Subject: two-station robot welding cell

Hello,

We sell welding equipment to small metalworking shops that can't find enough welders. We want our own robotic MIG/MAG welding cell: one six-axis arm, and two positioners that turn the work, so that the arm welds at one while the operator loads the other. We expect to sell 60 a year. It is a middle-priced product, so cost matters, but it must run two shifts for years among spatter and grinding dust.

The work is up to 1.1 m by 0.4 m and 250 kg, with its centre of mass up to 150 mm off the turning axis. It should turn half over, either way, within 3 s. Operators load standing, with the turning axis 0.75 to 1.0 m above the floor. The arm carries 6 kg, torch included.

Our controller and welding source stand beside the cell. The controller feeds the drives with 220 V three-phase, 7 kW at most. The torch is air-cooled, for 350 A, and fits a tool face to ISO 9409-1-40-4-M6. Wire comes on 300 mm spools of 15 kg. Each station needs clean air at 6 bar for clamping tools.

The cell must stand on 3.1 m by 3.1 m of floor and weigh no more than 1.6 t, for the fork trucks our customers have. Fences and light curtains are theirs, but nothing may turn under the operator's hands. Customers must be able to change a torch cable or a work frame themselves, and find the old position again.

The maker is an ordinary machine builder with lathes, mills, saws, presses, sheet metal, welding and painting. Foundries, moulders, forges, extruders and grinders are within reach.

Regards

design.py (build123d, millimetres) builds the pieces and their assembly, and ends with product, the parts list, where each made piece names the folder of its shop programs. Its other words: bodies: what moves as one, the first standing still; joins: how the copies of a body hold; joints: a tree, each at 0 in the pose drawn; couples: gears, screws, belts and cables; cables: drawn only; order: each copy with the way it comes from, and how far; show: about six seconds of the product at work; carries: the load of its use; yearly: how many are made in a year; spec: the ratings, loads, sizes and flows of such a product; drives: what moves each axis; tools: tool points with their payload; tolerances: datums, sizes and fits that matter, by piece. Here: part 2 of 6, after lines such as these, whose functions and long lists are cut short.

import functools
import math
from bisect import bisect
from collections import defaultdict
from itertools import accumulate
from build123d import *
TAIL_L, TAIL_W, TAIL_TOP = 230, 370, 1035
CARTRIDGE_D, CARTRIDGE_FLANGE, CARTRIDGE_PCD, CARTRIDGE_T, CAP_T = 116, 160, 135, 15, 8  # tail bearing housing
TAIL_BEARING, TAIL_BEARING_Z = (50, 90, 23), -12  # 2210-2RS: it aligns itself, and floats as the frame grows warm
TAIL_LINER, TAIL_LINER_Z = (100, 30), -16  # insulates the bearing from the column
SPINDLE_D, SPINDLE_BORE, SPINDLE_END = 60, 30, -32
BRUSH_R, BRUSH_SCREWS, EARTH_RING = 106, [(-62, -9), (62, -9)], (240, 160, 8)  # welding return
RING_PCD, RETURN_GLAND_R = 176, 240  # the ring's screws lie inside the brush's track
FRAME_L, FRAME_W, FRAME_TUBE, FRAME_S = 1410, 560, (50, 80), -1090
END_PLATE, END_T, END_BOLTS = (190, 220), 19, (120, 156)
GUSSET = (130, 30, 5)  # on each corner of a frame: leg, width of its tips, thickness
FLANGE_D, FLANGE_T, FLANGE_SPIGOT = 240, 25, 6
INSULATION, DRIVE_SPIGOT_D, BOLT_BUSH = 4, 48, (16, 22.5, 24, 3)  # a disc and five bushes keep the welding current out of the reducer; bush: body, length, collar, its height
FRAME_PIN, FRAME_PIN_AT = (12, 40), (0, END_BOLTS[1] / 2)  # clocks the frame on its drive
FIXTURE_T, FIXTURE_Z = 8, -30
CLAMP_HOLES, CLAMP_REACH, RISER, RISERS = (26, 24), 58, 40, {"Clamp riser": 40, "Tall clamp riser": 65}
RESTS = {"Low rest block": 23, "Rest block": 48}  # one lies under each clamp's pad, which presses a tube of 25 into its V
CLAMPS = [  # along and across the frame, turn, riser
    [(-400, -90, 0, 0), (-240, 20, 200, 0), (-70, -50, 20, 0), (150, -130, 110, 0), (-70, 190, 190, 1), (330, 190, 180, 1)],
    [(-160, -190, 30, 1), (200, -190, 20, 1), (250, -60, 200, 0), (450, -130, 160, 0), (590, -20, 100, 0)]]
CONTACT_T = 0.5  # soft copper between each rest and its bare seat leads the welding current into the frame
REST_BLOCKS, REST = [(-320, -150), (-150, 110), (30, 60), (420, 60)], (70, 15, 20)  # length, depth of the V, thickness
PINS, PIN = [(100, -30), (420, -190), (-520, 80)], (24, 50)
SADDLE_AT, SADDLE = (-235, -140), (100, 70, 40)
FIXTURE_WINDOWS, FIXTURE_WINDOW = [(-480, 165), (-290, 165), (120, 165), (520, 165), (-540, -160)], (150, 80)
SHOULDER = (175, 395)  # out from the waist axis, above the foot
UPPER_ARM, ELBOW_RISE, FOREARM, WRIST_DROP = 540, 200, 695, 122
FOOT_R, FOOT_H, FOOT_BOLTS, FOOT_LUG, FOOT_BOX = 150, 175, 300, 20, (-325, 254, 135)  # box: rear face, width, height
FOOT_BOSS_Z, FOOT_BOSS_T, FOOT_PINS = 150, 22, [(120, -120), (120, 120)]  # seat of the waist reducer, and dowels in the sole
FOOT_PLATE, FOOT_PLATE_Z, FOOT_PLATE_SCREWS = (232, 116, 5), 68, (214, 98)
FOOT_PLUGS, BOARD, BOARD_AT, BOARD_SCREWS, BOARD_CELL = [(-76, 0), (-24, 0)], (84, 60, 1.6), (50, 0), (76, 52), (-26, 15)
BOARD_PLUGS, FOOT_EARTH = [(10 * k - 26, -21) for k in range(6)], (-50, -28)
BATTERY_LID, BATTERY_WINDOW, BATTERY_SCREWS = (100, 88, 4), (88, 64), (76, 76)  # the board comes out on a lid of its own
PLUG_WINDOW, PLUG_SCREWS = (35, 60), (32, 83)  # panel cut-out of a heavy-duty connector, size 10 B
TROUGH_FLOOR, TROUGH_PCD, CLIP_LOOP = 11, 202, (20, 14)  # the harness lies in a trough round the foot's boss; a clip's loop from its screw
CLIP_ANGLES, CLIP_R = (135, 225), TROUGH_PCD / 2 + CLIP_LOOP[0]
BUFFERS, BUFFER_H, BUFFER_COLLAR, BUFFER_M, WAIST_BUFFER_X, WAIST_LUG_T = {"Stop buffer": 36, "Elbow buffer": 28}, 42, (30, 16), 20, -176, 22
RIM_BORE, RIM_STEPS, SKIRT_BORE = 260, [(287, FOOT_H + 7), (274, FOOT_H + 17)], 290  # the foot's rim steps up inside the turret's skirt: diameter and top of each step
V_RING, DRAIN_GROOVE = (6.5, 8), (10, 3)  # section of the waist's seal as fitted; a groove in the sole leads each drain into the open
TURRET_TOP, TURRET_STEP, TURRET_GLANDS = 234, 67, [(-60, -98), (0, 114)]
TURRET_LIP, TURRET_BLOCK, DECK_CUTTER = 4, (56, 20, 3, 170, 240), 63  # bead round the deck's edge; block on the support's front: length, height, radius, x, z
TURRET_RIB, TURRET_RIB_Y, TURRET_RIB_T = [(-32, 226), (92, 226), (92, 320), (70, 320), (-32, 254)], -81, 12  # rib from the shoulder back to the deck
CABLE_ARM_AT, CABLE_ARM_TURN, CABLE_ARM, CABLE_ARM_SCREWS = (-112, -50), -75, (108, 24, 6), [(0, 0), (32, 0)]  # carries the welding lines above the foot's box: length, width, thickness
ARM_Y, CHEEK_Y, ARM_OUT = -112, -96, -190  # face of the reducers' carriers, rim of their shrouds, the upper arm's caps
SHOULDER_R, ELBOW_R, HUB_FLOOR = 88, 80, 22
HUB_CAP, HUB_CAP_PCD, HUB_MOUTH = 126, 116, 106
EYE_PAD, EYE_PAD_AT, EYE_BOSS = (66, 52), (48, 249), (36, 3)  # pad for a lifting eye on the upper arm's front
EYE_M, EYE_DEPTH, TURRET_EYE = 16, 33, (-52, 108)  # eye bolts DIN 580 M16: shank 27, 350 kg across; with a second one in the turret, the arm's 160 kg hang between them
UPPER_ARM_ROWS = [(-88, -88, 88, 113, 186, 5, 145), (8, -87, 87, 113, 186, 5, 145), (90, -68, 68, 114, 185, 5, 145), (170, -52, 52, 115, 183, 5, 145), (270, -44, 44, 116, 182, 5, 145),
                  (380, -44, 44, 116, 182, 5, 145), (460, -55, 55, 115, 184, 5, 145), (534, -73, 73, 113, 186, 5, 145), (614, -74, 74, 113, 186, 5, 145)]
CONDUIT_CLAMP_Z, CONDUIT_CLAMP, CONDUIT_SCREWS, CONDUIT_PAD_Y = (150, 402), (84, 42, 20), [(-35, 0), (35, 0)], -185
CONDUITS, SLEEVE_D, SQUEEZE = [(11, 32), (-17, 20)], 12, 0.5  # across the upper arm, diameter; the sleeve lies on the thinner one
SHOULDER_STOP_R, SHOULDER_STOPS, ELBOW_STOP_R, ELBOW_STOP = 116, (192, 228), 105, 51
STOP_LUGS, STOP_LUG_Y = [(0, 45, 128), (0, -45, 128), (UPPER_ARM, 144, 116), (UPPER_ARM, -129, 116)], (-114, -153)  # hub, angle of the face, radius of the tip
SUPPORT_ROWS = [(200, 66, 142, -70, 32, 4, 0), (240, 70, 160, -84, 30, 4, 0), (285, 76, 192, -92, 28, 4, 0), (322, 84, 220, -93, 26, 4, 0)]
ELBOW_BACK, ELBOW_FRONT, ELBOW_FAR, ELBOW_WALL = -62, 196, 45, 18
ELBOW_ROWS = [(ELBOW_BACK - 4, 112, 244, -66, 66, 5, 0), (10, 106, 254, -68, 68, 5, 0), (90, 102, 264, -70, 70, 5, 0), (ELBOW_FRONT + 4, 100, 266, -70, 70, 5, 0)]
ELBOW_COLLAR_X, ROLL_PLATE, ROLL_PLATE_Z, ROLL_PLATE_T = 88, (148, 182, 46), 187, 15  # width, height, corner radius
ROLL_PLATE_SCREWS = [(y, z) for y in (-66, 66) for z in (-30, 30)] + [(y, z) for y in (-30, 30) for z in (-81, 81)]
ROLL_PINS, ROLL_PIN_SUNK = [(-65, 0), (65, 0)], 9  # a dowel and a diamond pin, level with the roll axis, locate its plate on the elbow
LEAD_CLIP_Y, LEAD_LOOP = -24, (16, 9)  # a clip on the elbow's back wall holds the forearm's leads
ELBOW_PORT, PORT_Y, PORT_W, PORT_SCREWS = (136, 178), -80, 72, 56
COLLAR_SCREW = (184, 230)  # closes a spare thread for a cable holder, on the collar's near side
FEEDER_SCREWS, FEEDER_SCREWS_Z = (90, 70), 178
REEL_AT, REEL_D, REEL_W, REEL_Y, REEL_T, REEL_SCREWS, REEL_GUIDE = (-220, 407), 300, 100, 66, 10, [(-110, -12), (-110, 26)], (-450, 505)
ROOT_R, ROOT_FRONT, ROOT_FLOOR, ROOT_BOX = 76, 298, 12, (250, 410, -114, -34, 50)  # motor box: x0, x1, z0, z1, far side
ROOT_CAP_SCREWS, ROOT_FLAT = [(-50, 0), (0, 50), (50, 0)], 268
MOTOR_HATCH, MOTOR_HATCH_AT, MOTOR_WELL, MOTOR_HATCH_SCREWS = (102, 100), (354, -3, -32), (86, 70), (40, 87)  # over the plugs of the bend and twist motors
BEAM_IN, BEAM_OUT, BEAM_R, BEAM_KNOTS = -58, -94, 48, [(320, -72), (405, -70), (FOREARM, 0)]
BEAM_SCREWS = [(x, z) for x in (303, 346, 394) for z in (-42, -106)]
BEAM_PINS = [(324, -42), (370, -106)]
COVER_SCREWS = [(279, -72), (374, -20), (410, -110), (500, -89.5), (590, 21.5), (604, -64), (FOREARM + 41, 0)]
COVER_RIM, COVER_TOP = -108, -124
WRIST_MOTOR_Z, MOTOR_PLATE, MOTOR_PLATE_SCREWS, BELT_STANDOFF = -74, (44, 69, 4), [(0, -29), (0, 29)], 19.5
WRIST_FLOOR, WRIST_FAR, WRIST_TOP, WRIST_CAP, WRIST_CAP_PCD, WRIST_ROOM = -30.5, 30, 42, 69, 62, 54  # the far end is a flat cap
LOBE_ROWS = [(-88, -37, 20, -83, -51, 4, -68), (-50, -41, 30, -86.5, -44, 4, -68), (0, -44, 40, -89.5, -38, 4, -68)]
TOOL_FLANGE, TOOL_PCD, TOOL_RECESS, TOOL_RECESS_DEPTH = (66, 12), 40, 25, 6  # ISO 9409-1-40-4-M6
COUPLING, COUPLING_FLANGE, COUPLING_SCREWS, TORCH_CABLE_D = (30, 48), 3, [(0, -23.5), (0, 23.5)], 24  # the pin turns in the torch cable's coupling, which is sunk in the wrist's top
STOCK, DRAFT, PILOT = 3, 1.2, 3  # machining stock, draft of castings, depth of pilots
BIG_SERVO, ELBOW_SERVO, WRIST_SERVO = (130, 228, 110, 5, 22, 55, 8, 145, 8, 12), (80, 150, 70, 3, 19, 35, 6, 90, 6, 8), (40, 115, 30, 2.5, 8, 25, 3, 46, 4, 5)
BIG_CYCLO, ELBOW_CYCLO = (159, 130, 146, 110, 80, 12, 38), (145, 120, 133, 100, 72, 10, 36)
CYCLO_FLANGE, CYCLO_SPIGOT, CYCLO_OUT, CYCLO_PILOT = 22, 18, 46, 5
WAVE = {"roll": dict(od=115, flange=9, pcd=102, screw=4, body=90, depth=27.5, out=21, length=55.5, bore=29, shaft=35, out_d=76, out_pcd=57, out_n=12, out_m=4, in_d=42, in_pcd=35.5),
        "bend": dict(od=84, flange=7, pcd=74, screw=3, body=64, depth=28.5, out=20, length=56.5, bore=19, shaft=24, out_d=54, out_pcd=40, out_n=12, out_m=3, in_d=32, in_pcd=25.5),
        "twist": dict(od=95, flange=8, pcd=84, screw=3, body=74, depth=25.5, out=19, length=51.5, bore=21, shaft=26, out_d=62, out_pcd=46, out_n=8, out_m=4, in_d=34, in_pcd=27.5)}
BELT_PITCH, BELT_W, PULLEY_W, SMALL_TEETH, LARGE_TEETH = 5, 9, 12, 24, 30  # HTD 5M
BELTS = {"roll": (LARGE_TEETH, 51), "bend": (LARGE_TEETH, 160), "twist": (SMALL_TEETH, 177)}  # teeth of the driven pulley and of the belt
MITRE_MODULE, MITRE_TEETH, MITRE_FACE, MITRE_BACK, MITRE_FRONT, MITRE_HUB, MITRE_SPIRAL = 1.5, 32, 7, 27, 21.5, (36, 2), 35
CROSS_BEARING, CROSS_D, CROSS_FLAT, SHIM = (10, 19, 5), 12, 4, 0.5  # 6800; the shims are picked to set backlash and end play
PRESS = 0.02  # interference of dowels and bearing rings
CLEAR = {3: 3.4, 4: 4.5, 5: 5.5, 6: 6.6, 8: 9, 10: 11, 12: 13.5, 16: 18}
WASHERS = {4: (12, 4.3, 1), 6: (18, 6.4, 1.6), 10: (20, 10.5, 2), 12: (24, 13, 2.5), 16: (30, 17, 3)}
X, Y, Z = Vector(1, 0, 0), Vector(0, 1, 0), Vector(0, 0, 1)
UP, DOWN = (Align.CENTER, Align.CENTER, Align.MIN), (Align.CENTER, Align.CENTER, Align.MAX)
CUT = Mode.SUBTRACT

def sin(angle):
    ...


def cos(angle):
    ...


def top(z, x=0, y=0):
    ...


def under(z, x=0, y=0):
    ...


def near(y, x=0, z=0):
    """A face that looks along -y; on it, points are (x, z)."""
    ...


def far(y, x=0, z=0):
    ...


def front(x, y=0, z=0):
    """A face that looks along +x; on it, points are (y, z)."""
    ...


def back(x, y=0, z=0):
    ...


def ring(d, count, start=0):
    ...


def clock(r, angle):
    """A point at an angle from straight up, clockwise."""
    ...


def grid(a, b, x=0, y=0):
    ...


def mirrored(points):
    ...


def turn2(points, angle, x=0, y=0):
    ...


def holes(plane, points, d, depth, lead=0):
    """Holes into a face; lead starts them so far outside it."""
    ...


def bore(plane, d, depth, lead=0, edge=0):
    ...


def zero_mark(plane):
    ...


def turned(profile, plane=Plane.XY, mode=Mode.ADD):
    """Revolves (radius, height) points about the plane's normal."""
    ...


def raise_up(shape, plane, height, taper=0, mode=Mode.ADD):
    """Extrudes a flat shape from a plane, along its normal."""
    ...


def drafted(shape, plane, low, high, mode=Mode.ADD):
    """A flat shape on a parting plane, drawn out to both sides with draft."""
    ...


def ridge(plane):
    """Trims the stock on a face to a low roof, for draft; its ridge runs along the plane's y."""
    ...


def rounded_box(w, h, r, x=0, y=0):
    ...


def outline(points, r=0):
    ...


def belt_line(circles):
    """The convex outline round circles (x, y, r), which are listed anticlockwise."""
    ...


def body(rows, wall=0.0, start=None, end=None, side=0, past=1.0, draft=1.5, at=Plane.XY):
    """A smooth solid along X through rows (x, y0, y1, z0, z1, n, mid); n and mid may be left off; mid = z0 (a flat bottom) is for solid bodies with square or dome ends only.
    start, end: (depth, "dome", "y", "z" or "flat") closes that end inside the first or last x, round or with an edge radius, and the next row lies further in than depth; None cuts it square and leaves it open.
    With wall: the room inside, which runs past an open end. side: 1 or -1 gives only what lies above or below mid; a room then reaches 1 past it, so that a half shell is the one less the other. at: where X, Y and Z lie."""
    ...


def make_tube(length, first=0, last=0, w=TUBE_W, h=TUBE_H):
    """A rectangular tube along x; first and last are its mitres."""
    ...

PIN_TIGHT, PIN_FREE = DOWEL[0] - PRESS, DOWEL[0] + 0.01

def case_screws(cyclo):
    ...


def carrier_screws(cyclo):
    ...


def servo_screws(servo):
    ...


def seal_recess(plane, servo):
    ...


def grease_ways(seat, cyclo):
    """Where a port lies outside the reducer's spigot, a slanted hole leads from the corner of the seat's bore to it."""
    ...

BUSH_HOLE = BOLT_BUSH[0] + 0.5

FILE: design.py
BEARING_TOP = TAIL_BEARING_Z + TAIL_BEARING[2]
TAIL_FLANGE_Z = -TAIL_L - (FRAME_S + FRAME_L / 2 + END_T)  # from the column's inner face to the frame's end plate


def make_bearing_housing():
    r, seat, low = CARTRIDGE_D / 2, TAIL_LINER[0] / 2, TAIL_LINER_Z
    with BuildPart() as housing:
        turned([(40, low - 8), (r - 1, low - 8), (r, low - 7), (r, 0), (CARTRIDGE_FLANGE / 2, 0), (CARTRIDGE_FLANGE / 2, CARTRIDGE_T), (seat + 1, CARTRIDGE_T), (seat, CARTRIDGE_T - 1), (seat, low), (40, low)])
        holes(top(CARTRIDGE_T), ring(CARTRIDGE_PCD, 6), CLEAR[8], CARTRIDGE_T)
    return housing.part


def make_bearing_cap():
    spigot, low, hole = TAIL_LINER[0] / 2 - 0.05, TAIL_LINER_Z + TAIL_LINER[1] - CARTRIDGE_T + 0.1, TAIL_BEARING[1] / 2 + 2
    with BuildPart() as cap:
        turned([(hole, low), (spigot - 0.3, low), (spigot, low + 0.3), (spigot, 0), (CARTRIDGE_FLANGE / 2, 0), (CARTRIDGE_FLANGE / 2, CAP_T - 1), (CARTRIDGE_FLANGE / 2 - 1, CAP_T),
                (SPINDLE_D / 2 + 2, CAP_T), (SPINDLE_D / 2 + 2, 0), (hole, 0)])
        holes(top(CAP_T), ring(CARTRIDGE_PCD, 6), CLEAR[8], CAP_T)
    return cap.part


def make_sleeve(outer, inner, length):
    with BuildPart() as sleeve:
        turned([(inner / 2, 0), (outer / 2, 0), (outer / 2, length), (inner / 2, length)])
    return sleeve.part


def make_bearing_liner():
    outer, inner, length = TAIL_LINER[0] / 2 - 0.02, TAIL_BEARING[1] / 2 + 0.02, TAIL_LINER[1]
    with BuildPart() as liner:
        turned([(inner, 0), (outer - 0.5, 0), (outer, 0.5), (outer, length), (inner + 1, length), (inner, length - 1)])
    return liner.part


THREAD_RELIEF = (TAIL_BEARING_Z - 1, 4, 47.6)  # from, wide, diameter
SPINDLE_SEAT = TAIL_BEARING[0] + PRESS


def make_tail_spindle():
    r, seat, end = SPINDLE_D / 2 - 0.02, TAIL_BEARING[0] / 2, TAIL_FLANGE_Z + FLANGE_SPIGOT
    low, wide, d = THREAD_RELIEF
    with BuildPart() as spindle:
        turned([(SPINDLE_BORE / 2, SPINDLE_END), (seat - 1.2, SPINDLE_END), (seat, SPINDLE_END + 1.2), (seat, low), (d / 2, low), (d / 2, low + wide), (SPINDLE_SEAT / 2, low + wide),
                (SPINDLE_SEAT / 2, BEARING_TOP), (r, BEARING_TOP), (r, end - 1), (r - 1, end), (SPINDLE_BORE / 2, end)])
    return spindle.part


def make_tail_flange():
    r, hole = FLANGE_D / 2, SPINDLE_D / 2
    with BuildPart() as disc:
        turned([(hole, 0), (r, 0), (r, FLANGE_T - 1), (r - 1, FLANGE_T), (hole + 1, FLANGE_T), (hole, FLANGE_T - 1)])
        holes(top(FLANGE_T), grid(*END_BOLTS), 12, FLANGE_T)
        holes(top(FLANGE_T), ring(CARTRIDGE_PCD, 6), 17, FLANGE_T)  # reach the housing's screws
        holes(top(FLANGE_T), ring(RING_PCD, 4), CLEAR[6], FLANGE_T)
        holes(top(FLANGE_T), ring(RING_PCD, 4), 11, 7)
    return disc.part


def make_earth_ring():
    with BuildPart() as track:
        add(make_sleeve(*EARTH_RING))
        holes(top(EARTH_RING[2]), ring(RING_PCD, 4), 6, EARTH_RING[2])
    return track.part


# ---------------------------------------------------------------- fixture frames
def make_frame_side():
    return make_tube(FRAME_L - FRAME_TUBE[0], 45, -45, *FRAME_TUBE)


def make_frame_end():
    return make_tube(FRAME_W - FRAME_TUBE[0], 45, -45, *FRAME_TUBE)


def end_plate(d):
    raise_up(rounded_box(*END_PLATE, 30), Plane.XY, END_T)
    bore(top(END_T), SPINDLE_D, END_T, edge=1)
    holes(top(END_T), grid(*END_BOLTS), d, END_T)


def make_end_plate():
    with BuildPart() as plate:
        end_plate(CLEAR[12])
    return plate.part


def make_drive_end_plate():
    with BuildPart() as plate:
        end_plate(BUSH_HOLE)
        holes(top(END_T), [FRAME_PIN_AT], BOLT_BUSH[0] - PRESS, END_T)
    return plate.part


def make_frame_gusset():
    leg, tip, t = GUSSET
    with BuildPart() as gusset:
        raise_up(outline([(0, 0), (leg, 0), (leg, tip), (tip, leg), (0, leg)], 3), Plane.XY, t)
    return gusset.part


REST_SCREWS, SADDLE_SCREWS = [(-26, 0), (26, 0)], [(-30, 0), (30, 0)]


def rests(clamps):
    """Place, turn and height of each rest on a frame: one under each clamp's pad, and those that stand free."""
    return [(*turn2([(CLAMP_REACH, 0)], angle, x, y)[0], angle, tall) for x, y, angle, tall in clamps] + [(*at, 90, 1) for at in REST_BLOCKS]


def bare_seats():
    """Place, turn and size of each seat on the fixture plate that is ground bright and kept free of paint: whatever touches the work stands on one."""
    return ([(x, y, angle, REST[0], REST[2]) for x, y, angle, _ in rests(CLAMPS[0] + CLAMPS[1])] + [(*SADDLE_AT, 90, SADDLE[0], SADDLE[2])]
            + [(*at, 0, PIN[0], PIN[0]) for at in PINS])


def make_fixture_plate():
    with BuildPart() as plate:
        with BuildSketch():
            Rectangle(FRAME_L - 2 * FRAME_TUBE[0], FRAME_W - 2 * FRAME_TUBE[0])
            with Locations(*FIXTURE_WINDOWS):  # spatter falls through
                RectangleRounded(*FIXTURE_WINDOW, 15, mode=CUT)
        extrude(amount=FIXTURE_T)
        face = top(FIXTURE_T)
        holes(face, [p for clamps in CLAMPS for x, y, angle, _ in clamps for p in turn2(grid(*CLAMP_HOLES), angle, x, y)], 5, FIXTURE_T)
        holes(face, [p for x, y, angle, _ in rests(CLAMPS[0] + CLAMPS[1]) for p in turn2(REST_SCREWS, angle, x, y)], 6, FIXTURE_T)
        holes(face, PINS + turn2(SADDLE_SCREWS, 90, *SADDLE_AT), CLEAR[8], FIXTURE_T)
    return plate.part


def make_riser(name):
    with BuildPart() as riser:
        Box(RISER, RISER, RISERS[name], align=UP)
        holes(top(RISERS[name]), grid(*CLAMP_HOLES), CLEAR[5], RISERS[name])
    return riser.part


def make_rest_block(name):
    """Drawn flat; it stands on its y = 0 edge."""
    (w, vee, t), h = REST, RESTS[name] - CONTACT_T
    with BuildPart() as block:
        raise_up(outline([(-w / 2, 0), (w / 2, 0), (w / 2, h), (vee, h), (0, h - vee), (-vee, h), (-w / 2, h)]), Plane.XY, t)
        fillet(block.edges().filter_by(Axis.Z).sort_by_distance((0, h - vee, 0))[0], 9)
        holes(far(h, 0, t / 2), REST_SCREWS, CLEAR[6], h)
    return block.part


def make_contact_shim():
    with BuildPart() as shim:
        raise_up(rounded_box(REST[0], REST[2], 1), Plane.XY, CONTACT_T)
        holes(top(CONTACT_T), REST_SCREWS, CLEAR[6], CONTACT_T)
    return shim.part


def make_saddle():
    w, h, t = SADDLE
    with BuildPart() as block:
        with BuildSketch():
            with Locations((0, h - w / 2)):
                Circle(w / 2)
            Rectangle(w, h, align=(Align.CENTER, Align.MIN), mode=Mode.INTERSECT)
        extrude(amount=t)
        holes(near(0, 0, t / 2), SADDLE_SCREWS, 8, 20)
    return block.part


def make_locating_pin():
    d, h = PIN
    with BuildPart() as pin:
        turned([(0, 0), (d / 2, 0), (d / 2, h), (8, h), (8, h + 12), (4, h + 20), (0, h + 20)])
        bore(under(0), 8, 20)
    return pin.part


# ---------------------------------------------------------------- arm castings
# Each casting has a skin (with its machining stock) and a room; its make_ function then machines it.
ACROSS_Y = Plane((0, 0, 0), Z, Y)  # rows run up z, lie across x, and part at y = 0
ALONG_X = Plane((0, 0, 0), X, -Y)  # rows run along x, lie across z, and part at y = 0
WAIST_SEAT = FOOT_BOSS_Z + CYCLO_OUT
CASE_Y = ARM_Y + CYCLO_OUT  # seat of the shoulder's and the elbow's reducer
TURRET_LOW = FOOT_H + 3
RIM_TOP, SKIRT_TOP = RIM_STEPS[1][1], RIM_STEPS[0][1] + V_RING[1]
DRAINS = [((x, y), (x, math.copysign(FOOT_R, y))) for x, y in ring(TROUGH_PCD, 4, 45)]  # hole, and the end of its groove
SHOULDER_BUFFERS, ELBOW_BUFFER = [clock(SHOULDER_STOP_R, angle) for angle in SHOULDER_STOPS], clock(ELBOW_STOP_R, ELBOW_STOP)


def wave_screws(joint):
    return ring(WAVE[joint]["pcd"], 12, 15)


def wave_outputs(joint):
    return ring(WAVE[joint]["out_pcd"], WAVE[joint]["out_n"], 180 / WAVE[joint]["out_n"])


def wave_inputs(joint):
    return ring(WAVE[joint]["in_pcd"], 6)


def wave_input_end(joint):
    """Height of the input shaft's end above the unit's seat: it lies below it."""
    return WAVE[joint]["out"] + 1 - WAVE[joint]["length"]


@functools.cache
def foot_skin():
    rear, wide, high = FOOT_BOX
    with BuildPart() as skin:
        (seat, seat_top), (tongue, _) = [(d / 2 + STOCK, z + STOCK) for d, z in RIM_STEPS]
        turned([(0, -STOCK), (FOOT_R + 3, -STOCK), (FOOT_R - 1, FOOT_H + STOCK), (seat, seat_top), (tongue + 1, seat_top), (tongue, RIM_TOP + STOCK), (0, RIM_TOP + STOCK)])
        for x, y in grid(FOOT_BOLTS, FOOT_BOLTS):
            raise_up(belt_line([(x, y, 21), (x * 0.55, y * 0.55, 50)]), top(-STOCK), FOOT_LUG + 2 * STOCK, 2)
        raise_up(rounded_box(5 - rear - 60, wide + 4, 0, (rear - 5 - 60) / 2), top(-STOCK), high + STOCK, DRAFT)
        fillet(skin.edges().filter_by_position(Axis.Z, high - 0.1, high + 0.1).filter_by(Axis.X), 10)
    return skin.part


@functools.cache
def foot_room():
    rear, wide, high = FOOT_BOX
    with BuildPart() as room:
        turned([(74, TROUGH_FLOOR), (FOOT_R - 14, TROUGH_FLOOR), (FOOT_R - 8, 17), (FOOT_R - 10, FOOT_H - 14), (RIM_BORE / 2, FOOT_H + 2), (RIM_BORE / 2, RIM_TOP + STOCK), (0, RIM_TOP + STOCK),
                (0, FOOT_BOSS_Z - CYCLO_PILOT + 11), (64, FOOT_BOSS_Z - CYCLO_PILOT + 11), (68, 17)])
        raise_up(rounded_box(wide - 20, high - 22, 8, 0, high / 2), front(rear + 12), -rear - 88)
        raise_up(rounded_box(196, 80, 10, 0, FOOT_PLATE_Z), front(rear - 6), 20)
        turned([(0, high - 20), (16, high - 20), (20, high - 10), (0, high - 10)], top(0, WAIST_BUFFER_X), CUT)  # boss of the stop pin
    return room.part


def foot_hollow():
    """Under the boss, where the waist reducer's screws go in."""
    with BuildPart() as hollow:
        turned([(0, -STOCK), (58, -STOCK), (54, FOOT_BOSS_Z - FOOT_BOSS_T - 6), (50, FOOT_BOSS_Z - FOOT_BOSS_T - 2), (0, FOOT_BOSS_Z - FOOT_BOSS_T - 2)])
    return hollow.part


FOOT_PLATE_FACE = back(FOOT_BOX[0], 0, FOOT_PLATE_Z)


def make_foot():
    with BuildPart() as foot:
        add(foot_skin())
        add([foot_room(), foot_hollow()], mode=CUT)
        split(bisect_by=top(0), keep=Keep.TOP)
        split(bisect_by=front(FOOT_BOX[0]), keep=Keep.TOP)
        split(bisect_by=top(RIM_TOP), keep=Keep.BOTTOM)
        (seat, seat_top), (tongue, _) = RIM_STEPS
        turned([(FOOT_R + 2, FOOT_H), (seat / 2, FOOT_H), (seat / 2, seat_top), (tongue / 2, seat_top), (tongue / 2, RIM_TOP), (FOOT_R + 2, RIM_TOP)], mode=CUT)
        holes(top(FOOT_H), [(0, 0)], 140, FOOT_H - FOOT_BOSS_Z - CYCLO_PILOT + 1)
        bore(top(FOOT_BOSS_Z + CYCLO_PILOT - 1), BIG_CYCLO[3], CYCLO_PILOT - 1, edge=0.5)
        holes(top(FOOT_BOSS_Z), carrier_screws(BIG_CYCLO), CLEAR[12], FOOT_BOSS_T + 3)
        holes(under(FOOT_BOSS_Z - FOOT_BOSS_T - 3), carrier_screws(BIG_CYCLO), 21, 3)
        holes(top(FOOT_LUG + STOCK), grid(FOOT_BOLTS, FOOT_BOLTS), 34, STOCK)
        holes(top(FOOT_LUG), grid(FOOT_BOLTS, FOOT_BOLTS), CLEAR[16], FOOT_LUG)
        holes(top(FOOT_BOX[2]), [(WAIST_BUFFER_X, 0)], BUFFER_M, 20)
        holes(FOOT_PLATE_FACE, grid(*FOOT_PLATE_SCREWS), 5, 12)
        holes(top(TROUGH_FLOOR), [hole for hole, _ in DRAINS], 8.5, TROUGH_FLOOR)  # drain the trough and the boss, and hold the casting on the mill
        holes(top(FOOT_BOSS_Z), ring(36, 3, 30), 8.5, FOOT_BOSS_T + 2)
        for ends in DRAINS:
            raise_up(belt_line([(*at, DRAIN_GROOVE[0] / 2) for at in ends]), Plane.XY, DRAIN_GROOVE[1], mode=CUT)
        holes(under(0), [(CLIP_R * cos(a), CLIP_R * sin(a)) for a in CLIP_ANGLES], 5, TROUGH_FLOOR)
        holes(under(0), FOOT_PINS, PIN_FREE, 14)
        zero_mark(near(-FOOT_R - 1, 0, FOOT_H - 6))
    return foot.part


def make_connector_plate():
    w, h, t = FOOT_PLATE
    with BuildPart() as plate:
        raise_up(rounded_box(w, h, 8), Plane.XY, t)
        holes(top(t), grid(*FOOT_PLATE_SCREWS), CLEAR[5], t)
        for at in FOOT_PLUGS:
            raise_up(rounded_box(*PLUG_WINDOW, 2, *at), Plane.XY, t, mode=CUT)
        raise_up(rounded_box(*BATTERY_WINDOW, 3, *BOARD_AT), Plane.XY, t, mode=CUT)
        holes(top(t), [FOOT_EARTH, *grid(*BATTERY_SCREWS, *BOARD_AT), *[p for at in FOOT_PLUGS for p in grid(*PLUG_SCREWS, *at)]], 4, t)
    return plate.part


def make_battery_lid():
    w, h, t = BATTERY_LID
    with BuildPart() as lid:
        raise_up(rounded_box(w, h, 6), Plane.XY, t)
        holes(top(t), grid(*BATTERY_SCREWS), CLEAR[4], t)
        holes(top(t), grid(*BOARD_SCREWS), 3, t)
    return lid.part


def make_battery_board():
    with BuildPart() as board:
        raise_up(rounded_box(*BOARD[:2], 0), Plane.XY, BOARD[2])
        holes(top(BOARD[2]), grid(*BOARD_SCREWS), 3.2, BOARD[2])
        holes(top(BOARD[2], *BOARD_CELL), [(2.75, 6), (49.2, -6)], 2.6, BOARD[2])  # rivets of the AA cell's holder
    return board.part


SHOULDER_MOTOR_Y = CASE_Y + BIG_CYCLO[6]
RIB_FOOT = (TURRET_RIB[0][0] - 3, TURRET_RIB_Y + 2)
RUNNER_FLAT = (0.6 - FOOT_R, TURRET_TOP - 18)  # the runner is milled off the skirt's back: x and top of the flat


def cheek_shape(grow=0):
    x, z = SHOULDER
    return belt_line([(x, z, SHOULDER_R + 1 + grow), (90, 319, 21 + grow), (104, 272, 28 + grow), (156, 282, 30 + grow)])


def turret_rib():
    return outline(TURRET_RIB, 4)


def deck_shape():
    """What is faced of the turret's top: all behind the support, but for the rib's foot."""
    (x, y), edge = RIB_FOOT, FOOT_R + 10
    with BuildSketch() as deck:
        Polygon((TURRET_STEP, y), (TURRET_STEP, edge), (-edge, edge), (-edge, -edge), (x, -edge), (x, y), align=None)
        fillet(deck.vertices().sort_by_distance((TURRET_STEP, y, 0))[0], DECK_CUTTER / 2)
    return deck.sketch

@functools.cache
def turret_skin():
    with BuildPart() as skin:
        turned([(0, TURRET_LOW), (FOOT_R, TURRET_LOW), (FOOT_R, TURRET_TOP - 17), (FOOT_R + TURRET_LIP, TURRET_TOP - 13), (FOOT_R + TURRET_LIP, TURRET_TOP - 6), (FOOT_R - 11, TURRET_TOP + 2),
                (FOOT_R - 17, TURRET_TOP + 6), (0, TURRET_TOP + 6)])
        ridge(Plane((0, 0, TURRET_TOP + 6), Y, Z))
        add(body(SUPPORT_ROWS, at=ACROSS_Y))
        raise_up(cheek_shape(), near(SHOULDER_MOTOR_Y + STOCK), SHOULDER_MOTOR_Y - CHEEK_Y + STOCK, DRAFT)
        drafted(outline([(FOOT_R - 12, 186), (FOOT_R + 6, 186), (FOOT_R + 6, 153), (FOOT_R + 32, 153), (FOOT_R + 32, 200), (FOOT_R - 12, 226)], 4), near(0), -WAIST_LUG_T / 2, WAIST_LUG_T / 2)  # stop lug
        drafted(rounded_box(*TURRET_BLOCK), near(0), -28, 11)
        raise_up(turret_rib(), near(TURRET_RIB_Y), TURRET_RIB_T, DRAFT)
    return skin.part


@functools.cache
def turret_room():
    seat = BIG_CYCLO[1] / 2 - STOCK  # the step for the waist reducer's spigot is cored
    with BuildPart() as room:
        turned([(0, TURRET_LOW), (FOOT_R - 10, TURRET_LOW), (FOOT_R - 10, TURRET_TOP - 19), (FOOT_R - 16, TURRET_TOP - 13), (94, TURRET_TOP - 13), (88, TURRET_TOP - 19), (88, WAIST_SEAT - STOCK),
                (seat, WAIST_SEAT - STOCK), (seat, WAIST_SEAT + CYCLO_SPIGOT), (52, WAIST_SEAT + CYCLO_SPIGOT), (52, TURRET_TOP + 6), (0, TURRET_TOP + 6)])
        with BuildSketch(top(TURRET_TOP - 24, 111, -14)):  # inside the support
            RectangleRounded(36, 60, 14)
        with BuildSketch(top(250, 118, -28)):
            RectangleRounded(62, 84, 20)
        with BuildSketch(top(298, 136, -34)):
            RectangleRounded(86, 92, 24)
        loft(ruled=True)
    return room.part


def shroud_room(cyclo, servo, x, z):
    """The cored steps that take a reducer and its motor's pilot."""
    with BuildPart() as room:
        turned([(0, -CHEEK_Y), (cyclo[0] / 2 - 1, -CHEEK_Y), (cyclo[0] / 2 - 1, -CASE_Y + STOCK), (cyclo[1] / 2 - STOCK, -CASE_Y + STOCK), (cyclo[1] / 2 - STOCK, -CASE_Y - CYCLO_SPIGOT),
                (servo[2] / 2 - STOCK, -CASE_Y - CYCLO_SPIGOT), (servo[2] / 2 - STOCK, -CASE_Y - cyclo[6] - STOCK), (0, -CASE_Y - cyclo[6] - STOCK)], near(0, x, z))
    return room.part


def reducer_seat(plane, cyclo, servo, shroud):
    """Machines a reducer's seat, which looks along the plane's normal, and the motor's pilot behind it."""
    bore(plane.offset(shroud), cyclo[0] + 3, shroud, 1)
    bore(plane, cyclo[1], CYCLO_SPIGOT + 2, edge=1)
    bore(plane, servo[2], cyclo[6] + STOCK + 1)
    holes(plane, case_screws(cyclo), 6, 17)
    grease_ways(plane, cyclo)


def make_turret():
    x, z = SHOULDER
    with BuildPart() as turret:
        add(turret_skin())
        add([turret_room(), shroud_room(BIG_CYCLO, BIG_SERVO, x, z)], mode=CUT)
        raise_up(rounded_box(10, 60, 0, RUNNER_FLAT[0] - 5), top(TURRET_LOW), RUNNER_FLAT[1] - TURRET_LOW, mode=CUT)
        bore(under(TURRET_LOW), SKIRT_BORE, SKIRT_TOP - TURRET_LOW)
        bore(under(WAIST_SEAT - STOCK), 180, STOCK)
        bore(under(WAIST_SEAT), BIG_CYCLO[1], CYCLO_SPIGOT + 2, edge=1)
        bore(under(WAIST_SEAT), BIG_SERVO[2], 50)
        holes(under(WAIST_SEAT), case_screws(BIG_CYCLO), 6, 18)
        raise_up(deck_shape(), top(TURRET_TOP), 7, mode=CUT)
        holes(top(TURRET_TOP), servo_screws(BIG_SERVO), 8, TURRET_TOP - WAIST_SEAT)
        holes(top(TURRET_TOP), REEL_SCREWS, 8, 13)
        holes(top(TURRET_TOP), turn2(CABLE_ARM_SCREWS, CABLE_ARM_TURN, *CABLE_ARM_AT), 6, 13)
        holes(top(TURRET_TOP), TURRET_GLANDS, 32, 13)
        holes(top(TURRET_TOP), [TURRET_EYE], EYE_M, 13)
        grease_ways(under(WAIST_SEAT), BIG_CYCLO)
        seal_recess(top(TURRET_TOP), BIG_SERVO)
        reducer_seat(near(CASE_Y, x, z), BIG_CYCLO, BIG_SERVO, CASE_Y - CHEEK_Y)
        raise_up(rounded_box(220, 170, 0, x, -z - 16), far(SHOULDER_MOTOR_Y), STOCK + 1, mode=CUT)
        holes(far(SHOULDER_MOTOR_Y, x, z), servo_screws(BIG_SERVO), 8, 22)
        seal_recess(far(SHOULDER_MOTOR_Y, x, z), BIG_SERVO)
        holes(near(CHEEK_Y, x, z), SHOULDER_BUFFERS, BUFFER_M, 26)
        zero_mark(near(-FOOT_R - 1, 0, TURRET_LOW + 6))
        zero_mark(front(x + SHOULDER_R + 1, CHEEK_Y + 5, z))
    return turret.part


def make_cable_arm():
    length, wide, t = CABLE_ARM
    with BuildPart() as arm:
        raise_up(belt_line([(0, 0, wide / 2), (length, 0, wide / 2)]), Plane.XY, t)
        holes(top(t), CABLE_ARM_SCREWS, CLEAR[6], t)
        holes(top(t), [(length, 0)], 5, t)
    return arm.part


ARM_PLANE, ARM_MID = Plane((0, 0, 0), Z, -Y), UPPER_ARM_ROWS[0][6]
ARM_ENDS = dict(start=(88, "z"), end=(74, "z"))
HUBS = [(0, BIG_CYCLO), (UPPER_ARM, ELBOW_CYCLO)]
EYE_SEAT = front(EYE_PAD_AT[0] + EYE_BOSS[1], -ARM_MID, EYE_PAD_AT[1])


def stop_lug(z, angle, tip):
    """Its face is radial to the hub at z, and its back runs out into the arm's side."""
    side, along = (math.copysign(1, v) for v in clock(1, angle))
    root, corner, land = clock(70, angle), clock(tip, angle), clock(tip, angle - 6 * side * along)
    return outline(turn2([root, corner, land, (side * 36, land[1] + along * 70), (side * 36, root[1])], 0, 0, z), 3)


@functools.cache
def upper_arm_skin():
    with BuildPart() as skin:
        add(body(UPPER_ARM_ROWS, at=ARM_PLANE, **ARM_ENDS))
        for z, cyclo in HUBS:
            inner, outer, r = -ARM_Y - CYCLO_PILOT - STOCK, -ARM_OUT + STOCK, HUB_CAP / 2
            turned([(0, inner), (r, inner), (r + 2, 145), (r, outer), (0, outer)], near(0, 0, z))
            turned([(0, inner), (14, inner), (11, inner + 14), (0, inner + 14)], near(0, 0, z), CUT)
        for z in CONDUIT_CLAMP_Z:
            raise_up(rounded_box(CONDUIT_CLAMP[0], CONDUIT_CLAMP[2] + 4, 5, 0, z), near(-150), -CONDUIT_PAD_Y - 150 + STOCK, DRAFT)
        for lug in STOP_LUGS:
            drafted(stop_lug(*lug), near(-ARM_MID), *(-ARM_MID - y for y in STOP_LUG_Y))
        (high, wide), (x, z), (d, rise) = EYE_PAD, EYE_PAD_AT, EYE_BOSS
        drafted(rounded_box(32, high, 4, x - 16, z), near(-ARM_MID), -wide / 2, wide / 2)
        turned([(0, -2), (d / 2 + 1.5, -2), (d / 2 - 0.5, rise + STOCK - 0.6), (0, rise + STOCK)], front(x, -ARM_MID, z))
    return skin.part


@functools.cache
def upper_arm_room():
    rows = [(30, -40, 40, 137, 174, 3, 152), (90, -54, 54, 125, 175, 4, 150), (170, -41, 41, 124, 173, 4, 148), (270, -35, 35, 125, 173, 4, 148), (380, -34, 34, 125, 171, 4, 148),
            (455, -43, 43, 125, 174, 4, 150), (510, -36, 36, 137, 174, 3, 152)]
    with BuildPart() as room:
        add(body(rows, at=ARM_PLANE))
        for z, cyclo in HUBS:
            floor, r, wide = -ARM_Y + HUB_FLOOR + 2, HUB_MOUTH / 2, 62 if z else 76
            turned([(0, floor), (r, floor), (r + 4, floor - 6), (wide - 3, floor - 6), (wide, floor), (wide, 162), (wide - 5, 172), (r, 174), (r, -ARM_OUT + STOCK), (0, -ARM_OUT + STOCK)], near(0, 0, z))
        for z in CONDUIT_CLAMP_Z:  # bosses for the clamps' screws
            with Locations(*[near(-160, x, z).location for x, _ in CONDUIT_SCREWS]):
                Cylinder(9, 30, align=UP, mode=CUT)
        turned([(0, 0), (18, 0), (14, -EYE_DEPTH - 4), (8, -EYE_DEPTH - 10), (0, -EYE_DEPTH - 10)], EYE_SEAT, CUT)  # and for the eye's thread
    return room.part


def make_upper_arm():
    with BuildPart() as arm:
        add(upper_arm_skin())
        add(upper_arm_room(), mode=CUT)
        split(bisect_by=near(ARM_Y + CYCLO_PILOT), keep=Keep.TOP)
        split(bisect_by=near(ARM_OUT), keep=Keep.BOTTOM)
        for z, cyclo in HUBS:
            bore(far(ARM_Y + CYCLO_PILOT, 0, z), cyclo[3], CYCLO_PILOT, edge=0.5)
            holes(near(ARM_Y - HUB_FLOOR, 0, z), carrier_screws(cyclo), CLEAR[cyclo[5]], HUB_FLOOR)
            holes(near(ARM_Y - HUB_FLOOR - 2, 0, z), carrier_screws(cyclo), WASHERS[cyclo[5]][0] + 1, 2, 1)
            holes(near(ARM_OUT, 0, z), ring(HUB_CAP_PCD, 4, 45), 4, 12)
            bore(near(ARM_Y - HUB_FLOOR - 2, 0, z), 8.5, HUB_FLOOR - 4)  # holds the casting on the mill
        for z in CONDUIT_CLAMP_Z:
            raise_up(rounded_box(120, 40, 0, 0, z), near(CONDUIT_PAD_Y), STOCK + 1, mode=CUT)
            holes(near(CONDUIT_PAD_Y, 0, z), CONDUIT_SCREWS, 6, 18)
        raise_up(rounded_box(*EYE_PAD, 0), EYE_SEAT, STOCK + 1, mode=CUT)
        bore(EYE_SEAT, EYE_M, EYE_DEPTH)
        zero_mark(front(SHOULDER_R - 3, ARM_Y - 10))
        zero_mark(back(9 - ELBOW_R, ARM_Y - 10, UPPER_ARM))
    return arm.part


def make_round_cap(d, t, screws, m):
    with BuildPart() as cap:
        Cylinder(d / 2, t, align=UP)
        holes(top(t), screws, CLEAR[m], t)
    return cap.part


def make_hub_cap():
    return make_round_cap(HUB_CAP, 3, ring(HUB_CAP_PCD, 4, 45), 4)


def make_conduit_clamp():
    """Drawn flat; it stands on its y = 0 edge."""
    w, h, t = CONDUIT_CLAMP
    with BuildPart() as clamp:
        with BuildSketch():
            add(outline([(-w / 2, 0), (w / 2, 0), (w / 2, h - 3), (w / 2 - 3, h), (3 - w / 2, h), (-w / 2, h - 3)]))
            for x, d in CONDUITS:
                with Locations((x, 0)):
                    SlotOverall(2 * (CONDUITS[0][1] - SQUEEZE), d - SQUEEZE, rotation=90, mode=CUT)
        extrude(amount=t)
        holes(far(h, 0, t / 2), CONDUIT_SCREWS, CLEAR[6], h)
    return clamp.part


ELBOW_MOTOR_Y = CASE_Y + ELBOW_CYCLO[6]
CORE_HOLES, PLUGGED_D = [(40, 91), (128, 66)], 6.5  # they hold the casting on the mill, and are plugged
PLUGGED = [(near(-56), CORE_HOLES), (far(ELBOW_FAR - 4), mirrored(CORE_HOLES))]
HATCH_FACE, HATCH_D, HATCH_SCREWS = far(ROLL_PLATE[0] / 2, 138, ROLL_PLATE_Z), 72, ring(84, 4, 45)  # reaches the roll belt and its motor's screws
ELBOW_GLAND, ELBOW_GLAND_Y = (40, 150), 72  # on the far side, for the elbow motor's leads
LEAD_CLIP_AT = (LEAD_CLIP_Y, ELBOW_RISE + LEAD_LOOP[0])


@functools.cache
def elbow_skin():
    w, h, r = ROLL_PLATE
    with BuildPart() as skin:
        add(body(ELBOW_ROWS, at=ALONG_X))
        ridge(back(ELBOW_BACK - 4))
        turned([(0, -ELBOW_FAR), (ELBOW_R - 5, -ELBOW_FAR), (ELBOW_R, 6 - ELBOW_FAR), (ELBOW_R + 2, 0), (ELBOW_R, -CHEEK_Y), (0, -CHEEK_Y)], near(0))
        drafted(belt_line([(0, 0, ELBOW_R - 4), (ELBOW_FRONT - 26, 118, 24), (-18, 130, 24)]), near(0), 4 - ELBOW_FAR, 56)
        raise_up(belt_line([(51, -43, 7), (181, 108, 7)]), near(-50), 11, DRAFT)  # rib along the web's edge
        raise_up(belt_line([(30, 20, 36), (*ELBOW_BUFFER, 17)]), near(-40), -CHEEK_Y - 40, DRAFT)
        turned([(0, 50), (19, 50), (18, ELBOW_GLAND_Y), (0, ELBOW_GLAND_Y)], far(0, *ELBOW_GLAND))
        low, high = ROLL_PLATE_Z - h / 2, ROLL_PLATE_Z + h / 2  # the collar that takes the roll plate
        with BuildSketch(front(ELBOW_COLLAR_X)) as collar:
            Polygon((-w / 2, low + 2), (0, low), (w / 2, low + 2), (w / 2, high - 2), (0, high), (-w / 2, high - 2), align=None)
            fillet(collar.vertices().filter_by(lambda v: abs(v.X) > 1), r)
        extrude(amount=ELBOW_FRONT + 4 - ELBOW_COLLAR_X)
        ridge(front(ELBOW_FRONT + 4))
        raise_up(rounded_box(PORT_W + 4, PORT_W + 4, 8, *ELBOW_PORT), near(-50), -PORT_Y - 50 + STOCK, DRAFT)
    return skin.part


@functools.cache
def elbow_room():
    with BuildPart() as room:
        add(body([(ELBOW_BACK + ELBOW_WALL, 122, 236, -56, 56, 4, 0), (10, 116, 244, -59, 59, 4, 0), (90, 112, 254, -61, 61, 4, 0), (ELBOW_FRONT - 24, 112, 262, -62, 62, 4, 0)], at=ALONG_X))
        raise_up(rounded_box(112, 142, 36, 0, ROLL_PLATE_Z), front(ELBOW_FRONT - 40), 44)
        raise_up(outline([(83, -6), (168, 93), (168, 135), (-14, 135), (-22, 84), (36, 76), (74, 42)], 6), near(32), 79)
        turned([(0, -ELBOW_FAR), (69, -ELBOW_FAR), (72, -30), (72, 22), (67, -ELBOW_MOTOR_Y - STOCK), (0, -ELBOW_MOTOR_Y - STOCK)], near(0))
        add(shroud_room(ELBOW_CYCLO, ELBOW_SERVO, 0, 0))
    return room.part


def make_elbow():
    with BuildPart() as elbow:
        add(elbow_skin())
        add(elbow_room(), mode=CUT)
        reducer_seat(near(CASE_Y), ELBOW_CYCLO, ELBOW_SERVO, CASE_Y - CHEEK_Y)
        bore(far(ELBOW_MOTOR_Y + STOCK), 112, STOCK)
        holes(far(ELBOW_MOTOR_Y), servo_screws(ELBOW_SERVO), 6, 12)
        seal_recess(far(ELBOW_MOTOR_Y), ELBOW_SERVO)
        bore(HATCH_FACE, HATCH_D, 22)
        holes(HATCH_FACE, HATCH_SCREWS, 4, 10)
        split(bisect_by=front(ELBOW_FRONT), keep=Keep.BOTTOM)
        raise_up(rounded_box(160, 160, 0, 0, FEEDER_SCREWS_Z), back(ELBOW_BACK), 5, mode=CUT)
        holes(front(ELBOW_FRONT, 0, ROLL_PLATE_Z), ROLL_PLATE_SCREWS, 6, 18)
        holes(front(ELBOW_FRONT, 0, ELBOW_RISE), ROLL_PINS, 6 - PRESS, ROLL_PIN_SUNK + 1)
        bore(back(ELBOW_BACK, *LEAD_CLIP_AT), 5, ELBOW_WALL)
        raise_up(rounded_box(100, 100, 0, *ELBOW_PORT), near(PORT_Y), STOCK + 1, mode=CUT)
        holes(near(PORT_Y), [ELBOW_PORT], 36, 26)
        holes(near(-ROLL_PLATE[0] / 2), [COLLAR_SCREW], 4, 9)
        holes(near(PORT_Y, *ELBOW_PORT), grid(PORT_SCREWS, PORT_SCREWS), 5, 13)
        holes(back(ELBOW_BACK, 0, FEEDER_SCREWS_Z), grid(*FEEDER_SCREWS), 6, 20)
        holes(far(ELBOW_GLAND_Y), mirrored([ELBOW_GLAND]), 22, 24)
        holes(near(CHEEK_Y), [ELBOW_BUFFER], BUFFER_M, 26)
        zero_mark(back(-ELBOW_R - 1, CHEEK_Y + 5))
        for face, points in PLUGGED:
            holes(face, points, PLUGGED_D, 12)
    return elbow.part


def make_elbow_cap():
    return make_round_cap(HATCH_D + 22, 3, HATCH_SCREWS, 4)


def belt_centres(joint):
    teeth, length = BELTS[joint]
    step, free = (teeth - SMALL_TEETH) * BELT_PITCH / math.pi, (length - (teeth + SMALL_TEETH) / 2) * BELT_PITCH
    return (free + math.sqrt(free ** 2 - 2 * step ** 2)) / 4


ROLL_SEAT = ELBOW_FRONT + ROLL_PLATE_T
ROLL_OUT = ROLL_SEAT + WAVE["roll"]["out"]
ROLL_MOTOR_Z = -belt_centres("roll")


def make_roll_plate():
    """The reducer's seat looks up; the origin lies on the roll axis."""
    drop = ROLL_PLATE_Z - ELBOW_RISE
    with BuildPart() as plate:
        raise_up(rounded_box(*ROLL_PLATE, 0, drop), top(-ROLL_PLATE_T), ROLL_PLATE_T)
        bore(top(0), WAVE["roll"]["body"], ROLL_PLATE_T, edge=0.5)
        holes(top(0), wave_screws("roll"), 4, 12)
        holes(top(0, 0, drop), ROLL_PLATE_SCREWS, CLEAR[6], ROLL_PLATE_T)
        holes(top(0, 0, drop), ROLL_PLATE_SCREWS, 11, 6.5)
        holes(under(-ROLL_PLATE_T), ROLL_PINS, 6.01, 8)  # blind, so that no pin can walk out into the turning forearm
        holes(under(-ROLL_PLATE_T), mirrored(turn2(MOTOR_PLATE_SCREWS, 90, 0, ROLL_MOTOR_Z)), 4, 11)
        zero_mark(far(drop + ROLL_PLATE[1] / 2 + 1, 0, -5))
    return plate.part


def make_motor_plate():
    w, h, t = MOTOR_PLATE
    with BuildPart() as plate:
        with BuildSketch():
            Circle(h / 2)
            Rectangle(w, h, mode=Mode.INTERSECT)
            Circle(WRIST_SERVO[2] / 2 + 0.15, mode=CUT)
            with Locations(*MOTOR_PLATE_SCREWS):  # slots tension the belt
                SlotOverall(10, CLEAR[4], mode=CUT)
        extrude(amount=t)
        holes(top(t), ring(WRIST_SERVO[7], 4, 45), 4, t)  # the motor goes on either way
    return plate.part


# the forearm's origin lies on the roll axis above the elbow
ROOT_BACK = ROLL_SEAT + 3
ROOT_SEAT = ROLL_OUT + ROOT_FLOOR
LINER = (25, 1.5, 94)  # tube that keeps the harness off the roll unit's spinning bore; it ends 12 past the heads of the pulley's screws
MOTOR_HATCH_FACE = Plane(MOTOR_HATCH_AT, X, Z)


@functools.cache
def root_skin():
    x0, x1, z0, z1, wide = ROOT_BOX
    with BuildPart() as skin:
        turned([(0, ROOT_BACK - STOCK), (66, ROOT_BACK - STOCK), (ROOT_R, ROOT_BACK - 2), (ROOT_R, 256), (ROOT_R - 3, 268), (59, ROOT_FRONT), (0, ROOT_FRONT)], front(0))
        drafted(rounded_box(x1 - x0 + 2, z1 - z0 + 2, 12, (x0 + x1) / 2, (z0 + z1) / 2), near(0), -wide, -BEAM_IN + STOCK)
        raise_up(rounded_box(*MOTOR_HATCH, 4), MOTOR_HATCH_FACE.offset(-6), 6)
    return skin.part


@functools.cache
def root_room():
    x0, x1, z0, z1, wide = ROOT_BOX
    with BuildPart() as room:
        turned([(0, ROOT_SEAT), (60, ROOT_SEAT), (65, ROOT_SEAT + 4), (64, 256), (51, 266), (44, 284), (44, ROOT_FRONT), (0, ROOT_FRONT)], front(0))
        raise_up(rounded_box(20, 20, 0, ROOT_FRONT - 4, z1 - 8), near(50), 100, mode=CUT)
        raise_up(rounded_box(108, 48, 5, 347, WRIST_MOTOR_Z), near(wide - 10), wide - 10 - BEAM_IN + STOCK)
        raise_up(outline([(258, -30), (258, -104), (400, -104), (400, -44), (285, -44), (285, -30)], 4), near(wide - 10), wide + 29)
        raise_up(rounded_box(*MOTOR_WELL, 8), MOTOR_HATCH_FACE.offset(-14), 14)
    return room.part


def root_skirt_room():
    with BuildPart() as room:
        turned([(0, ROOT_BACK - STOCK), (66, ROOT_BACK - STOCK), (64, ROLL_OUT - PILOT - STOCK), (0, ROLL_OUT - PILOT - STOCK)], front(0))
    return room.part


def make_forearm_root():
    with BuildPart() as root:
        add(root_skin())
        add([root_room(), root_skirt_room()], mode=CUT)
        split(bisect_by=front(ROOT_BACK), keep=Keep.TOP)
        bore(back(ROLL_OUT - PILOT - STOCK), 124, STOCK)
        bore(back(ROLL_OUT - PILOT), WAVE["roll"]["out_d"], PILOT, edge=0.5)
        bore(back(ROLL_OUT), WAVE["roll"]["shaft"] + 3, 2)
        bore(back(ROLL_OUT), LINER[0] + 0.1, ROOT_FLOOR + 1)
        holes(front(ROOT_SEAT), wave_outputs("roll"), CLEAR[4], ROOT_FLOOR)
        holes(front(ROOT_FRONT), ROOT_CAP_SCREWS, 4, 12)
        raise_up(rounded_box(180, 220, 0, ROOT_FLAT + 90, -40), near(BEAM_IN), 20, mode=CUT)
        holes(near(BEAM_IN), BEAM_SCREWS, 6, 17)
        holes(near(BEAM_IN), BEAM_PINS, 6 - PRESS, 10)
        holes(MOTOR_HATCH_FACE, grid(*MOTOR_HATCH_SCREWS), 4, 9)
        zero_mark(top(ROOT_R + 1, ROOT_BACK + 5))
    return root.part


def make_motor_hatch():
    with BuildPart() as hatch:
        raise_up(rounded_box(*MOTOR_HATCH, 4), Plane.XY, 3)
        holes(top(3), grid(*MOTOR_HATCH_SCREWS), CLEAR[4], 3)
    return hatch.part


def make_root_cap():
    with BuildPart() as cap:
        with BuildSketch():
            Circle(57)
            with Locations((0, ROOT_BOX[3] + 2)):
                Rectangle(120, 60, align=(Align.CENTER, Align.MAX), mode=CUT)
        extrude(amount=3)
        holes(top(3), ROOT_CAP_SCREWS, CLEAR[4], 3)
    return cap.part


def make_roll_liner():
    return make_sleeve(LINER[0], LINER[0] - 2 * LINER[1], LINER[2])


BEND_OUT = BEAM_IN + WAVE["bend"]["out"]
BELT_Y = {"bend": BEAM_IN + wave_input_end("bend") - 1 - PULLEY_W / 2, "twist": BEAM_OUT - BELT_STANDOFF}
MOTOR_X = {joint: FOREARM - math.sqrt(belt_centres(joint) ** 2 - WRIST_MOTOR_Z ** 2) for joint in BELT_Y}


def beam_shape(inset=0):
    return belt_line([(x, z, BEAM_R - inset) for x, z in BEAM_KNOTS])


@functools.cache
def beam_casting():
    with BuildPart() as beam:
        raise_up(beam_shape(-0.8), near(BEAM_IN + STOCK), BEAM_IN - BEAM_OUT + 2 * STOCK, DRAFT)
        raise_up(belt_line([(445, 61, 32), (622, 17, 32)]), far(BEAM_OUT - STOCK), 30, 4, CUT)
        fillet(beam.edges().filter_by_position(Axis.Y, BEAM_OUT - STOCK + 29, BEAM_OUT - STOCK + 31), 4)
        raise_up(rounded_box(110, 50, 8, 346, -WRIST_MOTOR_Z), far(BEAM_OUT - STOCK), 50, DRAFT, CUT)
        turned([(0, -1), (29.5, -1), (28, 50), (0, 50)], far(BEAM_OUT - STOCK, FOREARM), CUT)
    return beam.part


def motor_pocket():
    return rounded_box(MOTOR_PLATE[0] + 8, MOTOR_PLATE[1] + 2, 7, MOTOR_X["bend"], WRIST_MOTOR_Z)


def make_forearm_beam():
    with BuildPart() as beam:
        add(beam_casting())
        split(bisect_by=near(BEAM_IN), keep=Keep.TOP)
        split(bisect_by=near(BEAM_OUT), keep=Keep.BOTTOM)
        bore(far(BEAM_IN, FOREARM), WAVE["bend"]["body"], BEAM_IN - BEAM_OUT, edge=0.5)
        holes(far(BEAM_IN, FOREARM), wave_screws("bend"), 3, 10)
        holes(far(BEAM_IN), mirrored(BEAM_PINS), 6.01, 10)
        seat = BELT_Y["bend"] + BELT_STANDOFF
        raise_up(motor_pocket(), near(seat), 20, mode=CUT)
        for joint, y in BELT_Y.items():
            holes(near(y + BELT_STANDOFF, MOTOR_X[joint], WRIST_MOTOR_Z), MOTOR_PLATE_SCREWS, 4, 10.5)
        holes(near(BEAM_OUT), BEAM_SCREWS, CLEAR[6], BEAM_IN - BEAM_OUT)
        holes(near(BEAM_OUT), BEAM_SCREWS, 11, BEAM_IN - BEAM_OUT - 13)
        holes(near(BEAM_OUT), COVER_SCREWS, 4, 12)
        zero_mark(front(FOREARM + BEAM_R + 2, BEAM_IN - 5))
    return beam.part


def belt_hood(r):
    return belt_line([(MOTOR_X["twist"], WRIST_MOTOR_Z + 1, r - 2), (MOTOR_X["bend"] + 8, WRIST_MOTOR_Z + 2, r - 2), (FOREARM, 0, r)])


@functools.cache
def cover_skin():
    with BuildPart() as cover:
        raise_up(beam_shape(), near(BEAM_OUT + STOCK), BEAM_OUT - COVER_RIM + STOCK, 2)
        fillet(cover.edges().group_by(Axis.Y)[0], 3)
        raise_up(belt_hood(35), near(COVER_RIM + 1), COVER_RIM - COVER_TOP + 2, 12)
        fillet(cover.edges().group_by(Axis.Y)[0], 4)
    return cover.part


def cover_room():
    with BuildPart() as room:
        raise_up(beam_shape(11), near(BEAM_OUT + STOCK), BEAM_OUT - COVER_RIM + STOCK - 4, 2)
        raise_up(belt_hood(30.5), near(COVER_RIM + 5), COVER_RIM - COVER_TOP + 2, 10)
    return room.part


def make_forearm_cover():
    with BuildPart() as cover:
        add(cover_skin())
        add(cover_room(), mode=CUT)
        split(bisect_by=near(BEAM_OUT), keep=Keep.TOP)
        holes(near(COVER_RIM), COVER_SCREWS, CLEAR[4], 20)
        holes(near(COVER_RIM), COVER_SCREWS, 7.6, 4)
    return cover.part


# the wrist's origin lies where its axes cross, and its flange looks down
TWIST_SEAT = -WRIST_DROP + TOOL_FLANGE[1] + WAVE["twist"]["out"]
TWIST_IN = TWIST_SEAT - wave_input_end("twist")
GUIDE, GUIDE_COLLAR = (20, 1.5, WRIST_TOP + WRIST_DROP - TOOL_RECESS_DEPTH), (36, 2)  # tube that leads the torch's stem through the gears' room
GUIDE_CUP = (33, COUPLING[1] + 1, 4)  # its top takes the coupling: diameter, depth, floor


def coupling_flange(grow=0):
    near_ear, far_ear = [(*at, 5 + grow) for at in COUPLING_SCREWS]
    hub = (0, 0, GUIDE_COLLAR[0] / 2 + 2 + grow)
    return belt_line([near_ear, hub, far_ear, hub])


@functools.cache
def wrist_skin():
    with BuildPart() as skin:
        turned([(0, BEND_OUT - PILOT - STOCK), (37, BEND_OUT - PILOT - STOCK), (39.5, -30), (39.5, 4), (35.5, WRIST_FAR + STOCK), (0, WRIST_FAR + STOCK)], far(0))
        ridge(near(BEND_OUT - PILOT - STOCK))
        ridge(far(WRIST_FAR + STOCK))
        turned([(0, TWIST_SEAT - STOCK), (47, TWIST_SEAT - STOCK), (47, -66), (44, -58), (34, -48), (28, -20), (0, -20)])
        raise_up(coupling_flange(1), top(20), WRIST_TOP + STOCK - 20)
        ridge(top(WRIST_TOP + STOCK))
        ridge(under(TWIST_SEAT - STOCK))
        add(body(LOBE_ROWS, start=(22, "dome"), draft=0))
    return skin.part


@functools.cache
def wrist_room():
    with BuildPart() as room:
        turned([(0, WRIST_FLOOR + STOCK), (WRIST_ROOM / 2 - 2.5, WRIST_FLOOR + STOCK), (WRIST_ROOM / 2 - 2.5, WRIST_FAR + STOCK), (0, WRIST_FAR + STOCK)], far(0))
        turned([(0, TWIST_SEAT - STOCK), (34, TWIST_SEAT - STOCK), (34, -68), (23.5, -68), (23.5, -18), (0, -18)])
    return room.part


def make_wrist_housing():
    unit = WAVE["twist"]
    with BuildPart() as wrist:
        add(wrist_skin())
        add(wrist_room(), mode=CUT)
        split(bisect_by=top(TWIST_SEAT), keep=Keep.TOP)
        split(bisect_by=top(WRIST_TOP), keep=Keep.BOTTOM)
        bore(under(TWIST_SEAT), unit["body"], unit["depth"] + 1, edge=0.5)
        bore(under(TWIST_SEAT), WRIST_ROOM - 1, -TWIST_SEAT - 15)
        holes(under(TWIST_SEAT), wave_screws("twist"), 3, 10)
        bore(top(WRIST_TOP), GUIDE_COLLAR[0] + 2, GUIDE_COLLAR[1])
        bore(top(WRIST_TOP - GUIDE_COLLAR[1]), GUIDE_CUP[0] + 0.02, 24, edge=0.3)
        holes(top(WRIST_TOP), COUPLING_SCREWS, 4, 12)
        bore(near(BEND_OUT - PILOT - STOCK), 82, STOCK, 1)
        bore(near(BEND_OUT - PILOT), WAVE["bend"]["out_d"], PILOT, edge=0.5)
        bore(near(BEND_OUT), WAVE["bend"]["shaft"] + 2, CROSS_BEARING_Y[0] - BEND_OUT)
        bore(near(CROSS_BEARING_Y[0]), CROSS_BEARING[1] - PRESS, CROSS_BEARING[2], edge=0.3)
        bore(near(BEND_OUT), 15, 12)
        bore(far(WRIST_FAR + STOCK), 74, STOCK, 1)
        bore(far(WRIST_FAR), WRIST_ROOM, WRIST_FAR - WRIST_FLOOR)
        holes(far(WRIST_FLOOR), wave_outputs("bend"), CLEAR[3], 10)
        holes(far(WRIST_FAR), ring(WRIST_CAP_PCD, 4, 45), 3, 8)
        zero_mark(front(41, BEND_OUT + 8))
        zero_mark(front(48.5, 0, TWIST_SEAT + 4))
    return wrist.part


CROSS_BEARING_Y = (BEND_OUT + 1.5, BEAM_IN + wave_input_end("bend"))  # the outer face of each
CROSS_ENDS, CROSS_FLATS = (BELT_Y["twist"] - 1.5, -MITRE_FRONT - 0.5), (12, 9.3)
CROSS_STEPS = CROSS_BEARING_Y[1] + CROSS_BEARING[2] + SHIM, CROSS_BEARING_Y[0]


def make_wrist_cap():
    return make_round_cap(WRIST_CAP, 2, ring(WRIST_CAP_PCD, 4, 45), 3)

def make_cable_guide():
    """It hangs from its collar, which lies just under the wrist's top at z = 0."""
    r, hole, low, (collar, t) = GUIDE[0] / 2 - 0.01, GUIDE[0] / 2 - GUIDE[1], -GUIDE[2], GUIDE_COLLAR
    cup, well, floor, foot = GUIDE_CUP[0] / 2 - 0.01, COUPLING[0] / 2 + 0.1, -GUIDE_CUP[1], -GUIDE_CUP[1] - GUIDE_CUP[2]
    with BuildPart() as guide:
        turned([(hole, low), (r - 0.4, low), (r, low + 0.4), (r, foot), (cup - 0.5, foot), (cup, foot + 0.5), (cup, -t), (collar / 2, -t), (collar / 2, -0.1),
                (well + 0.5, -0.1), (well, -0.6), (well, floor), (hole, floor)])
    return guide.part
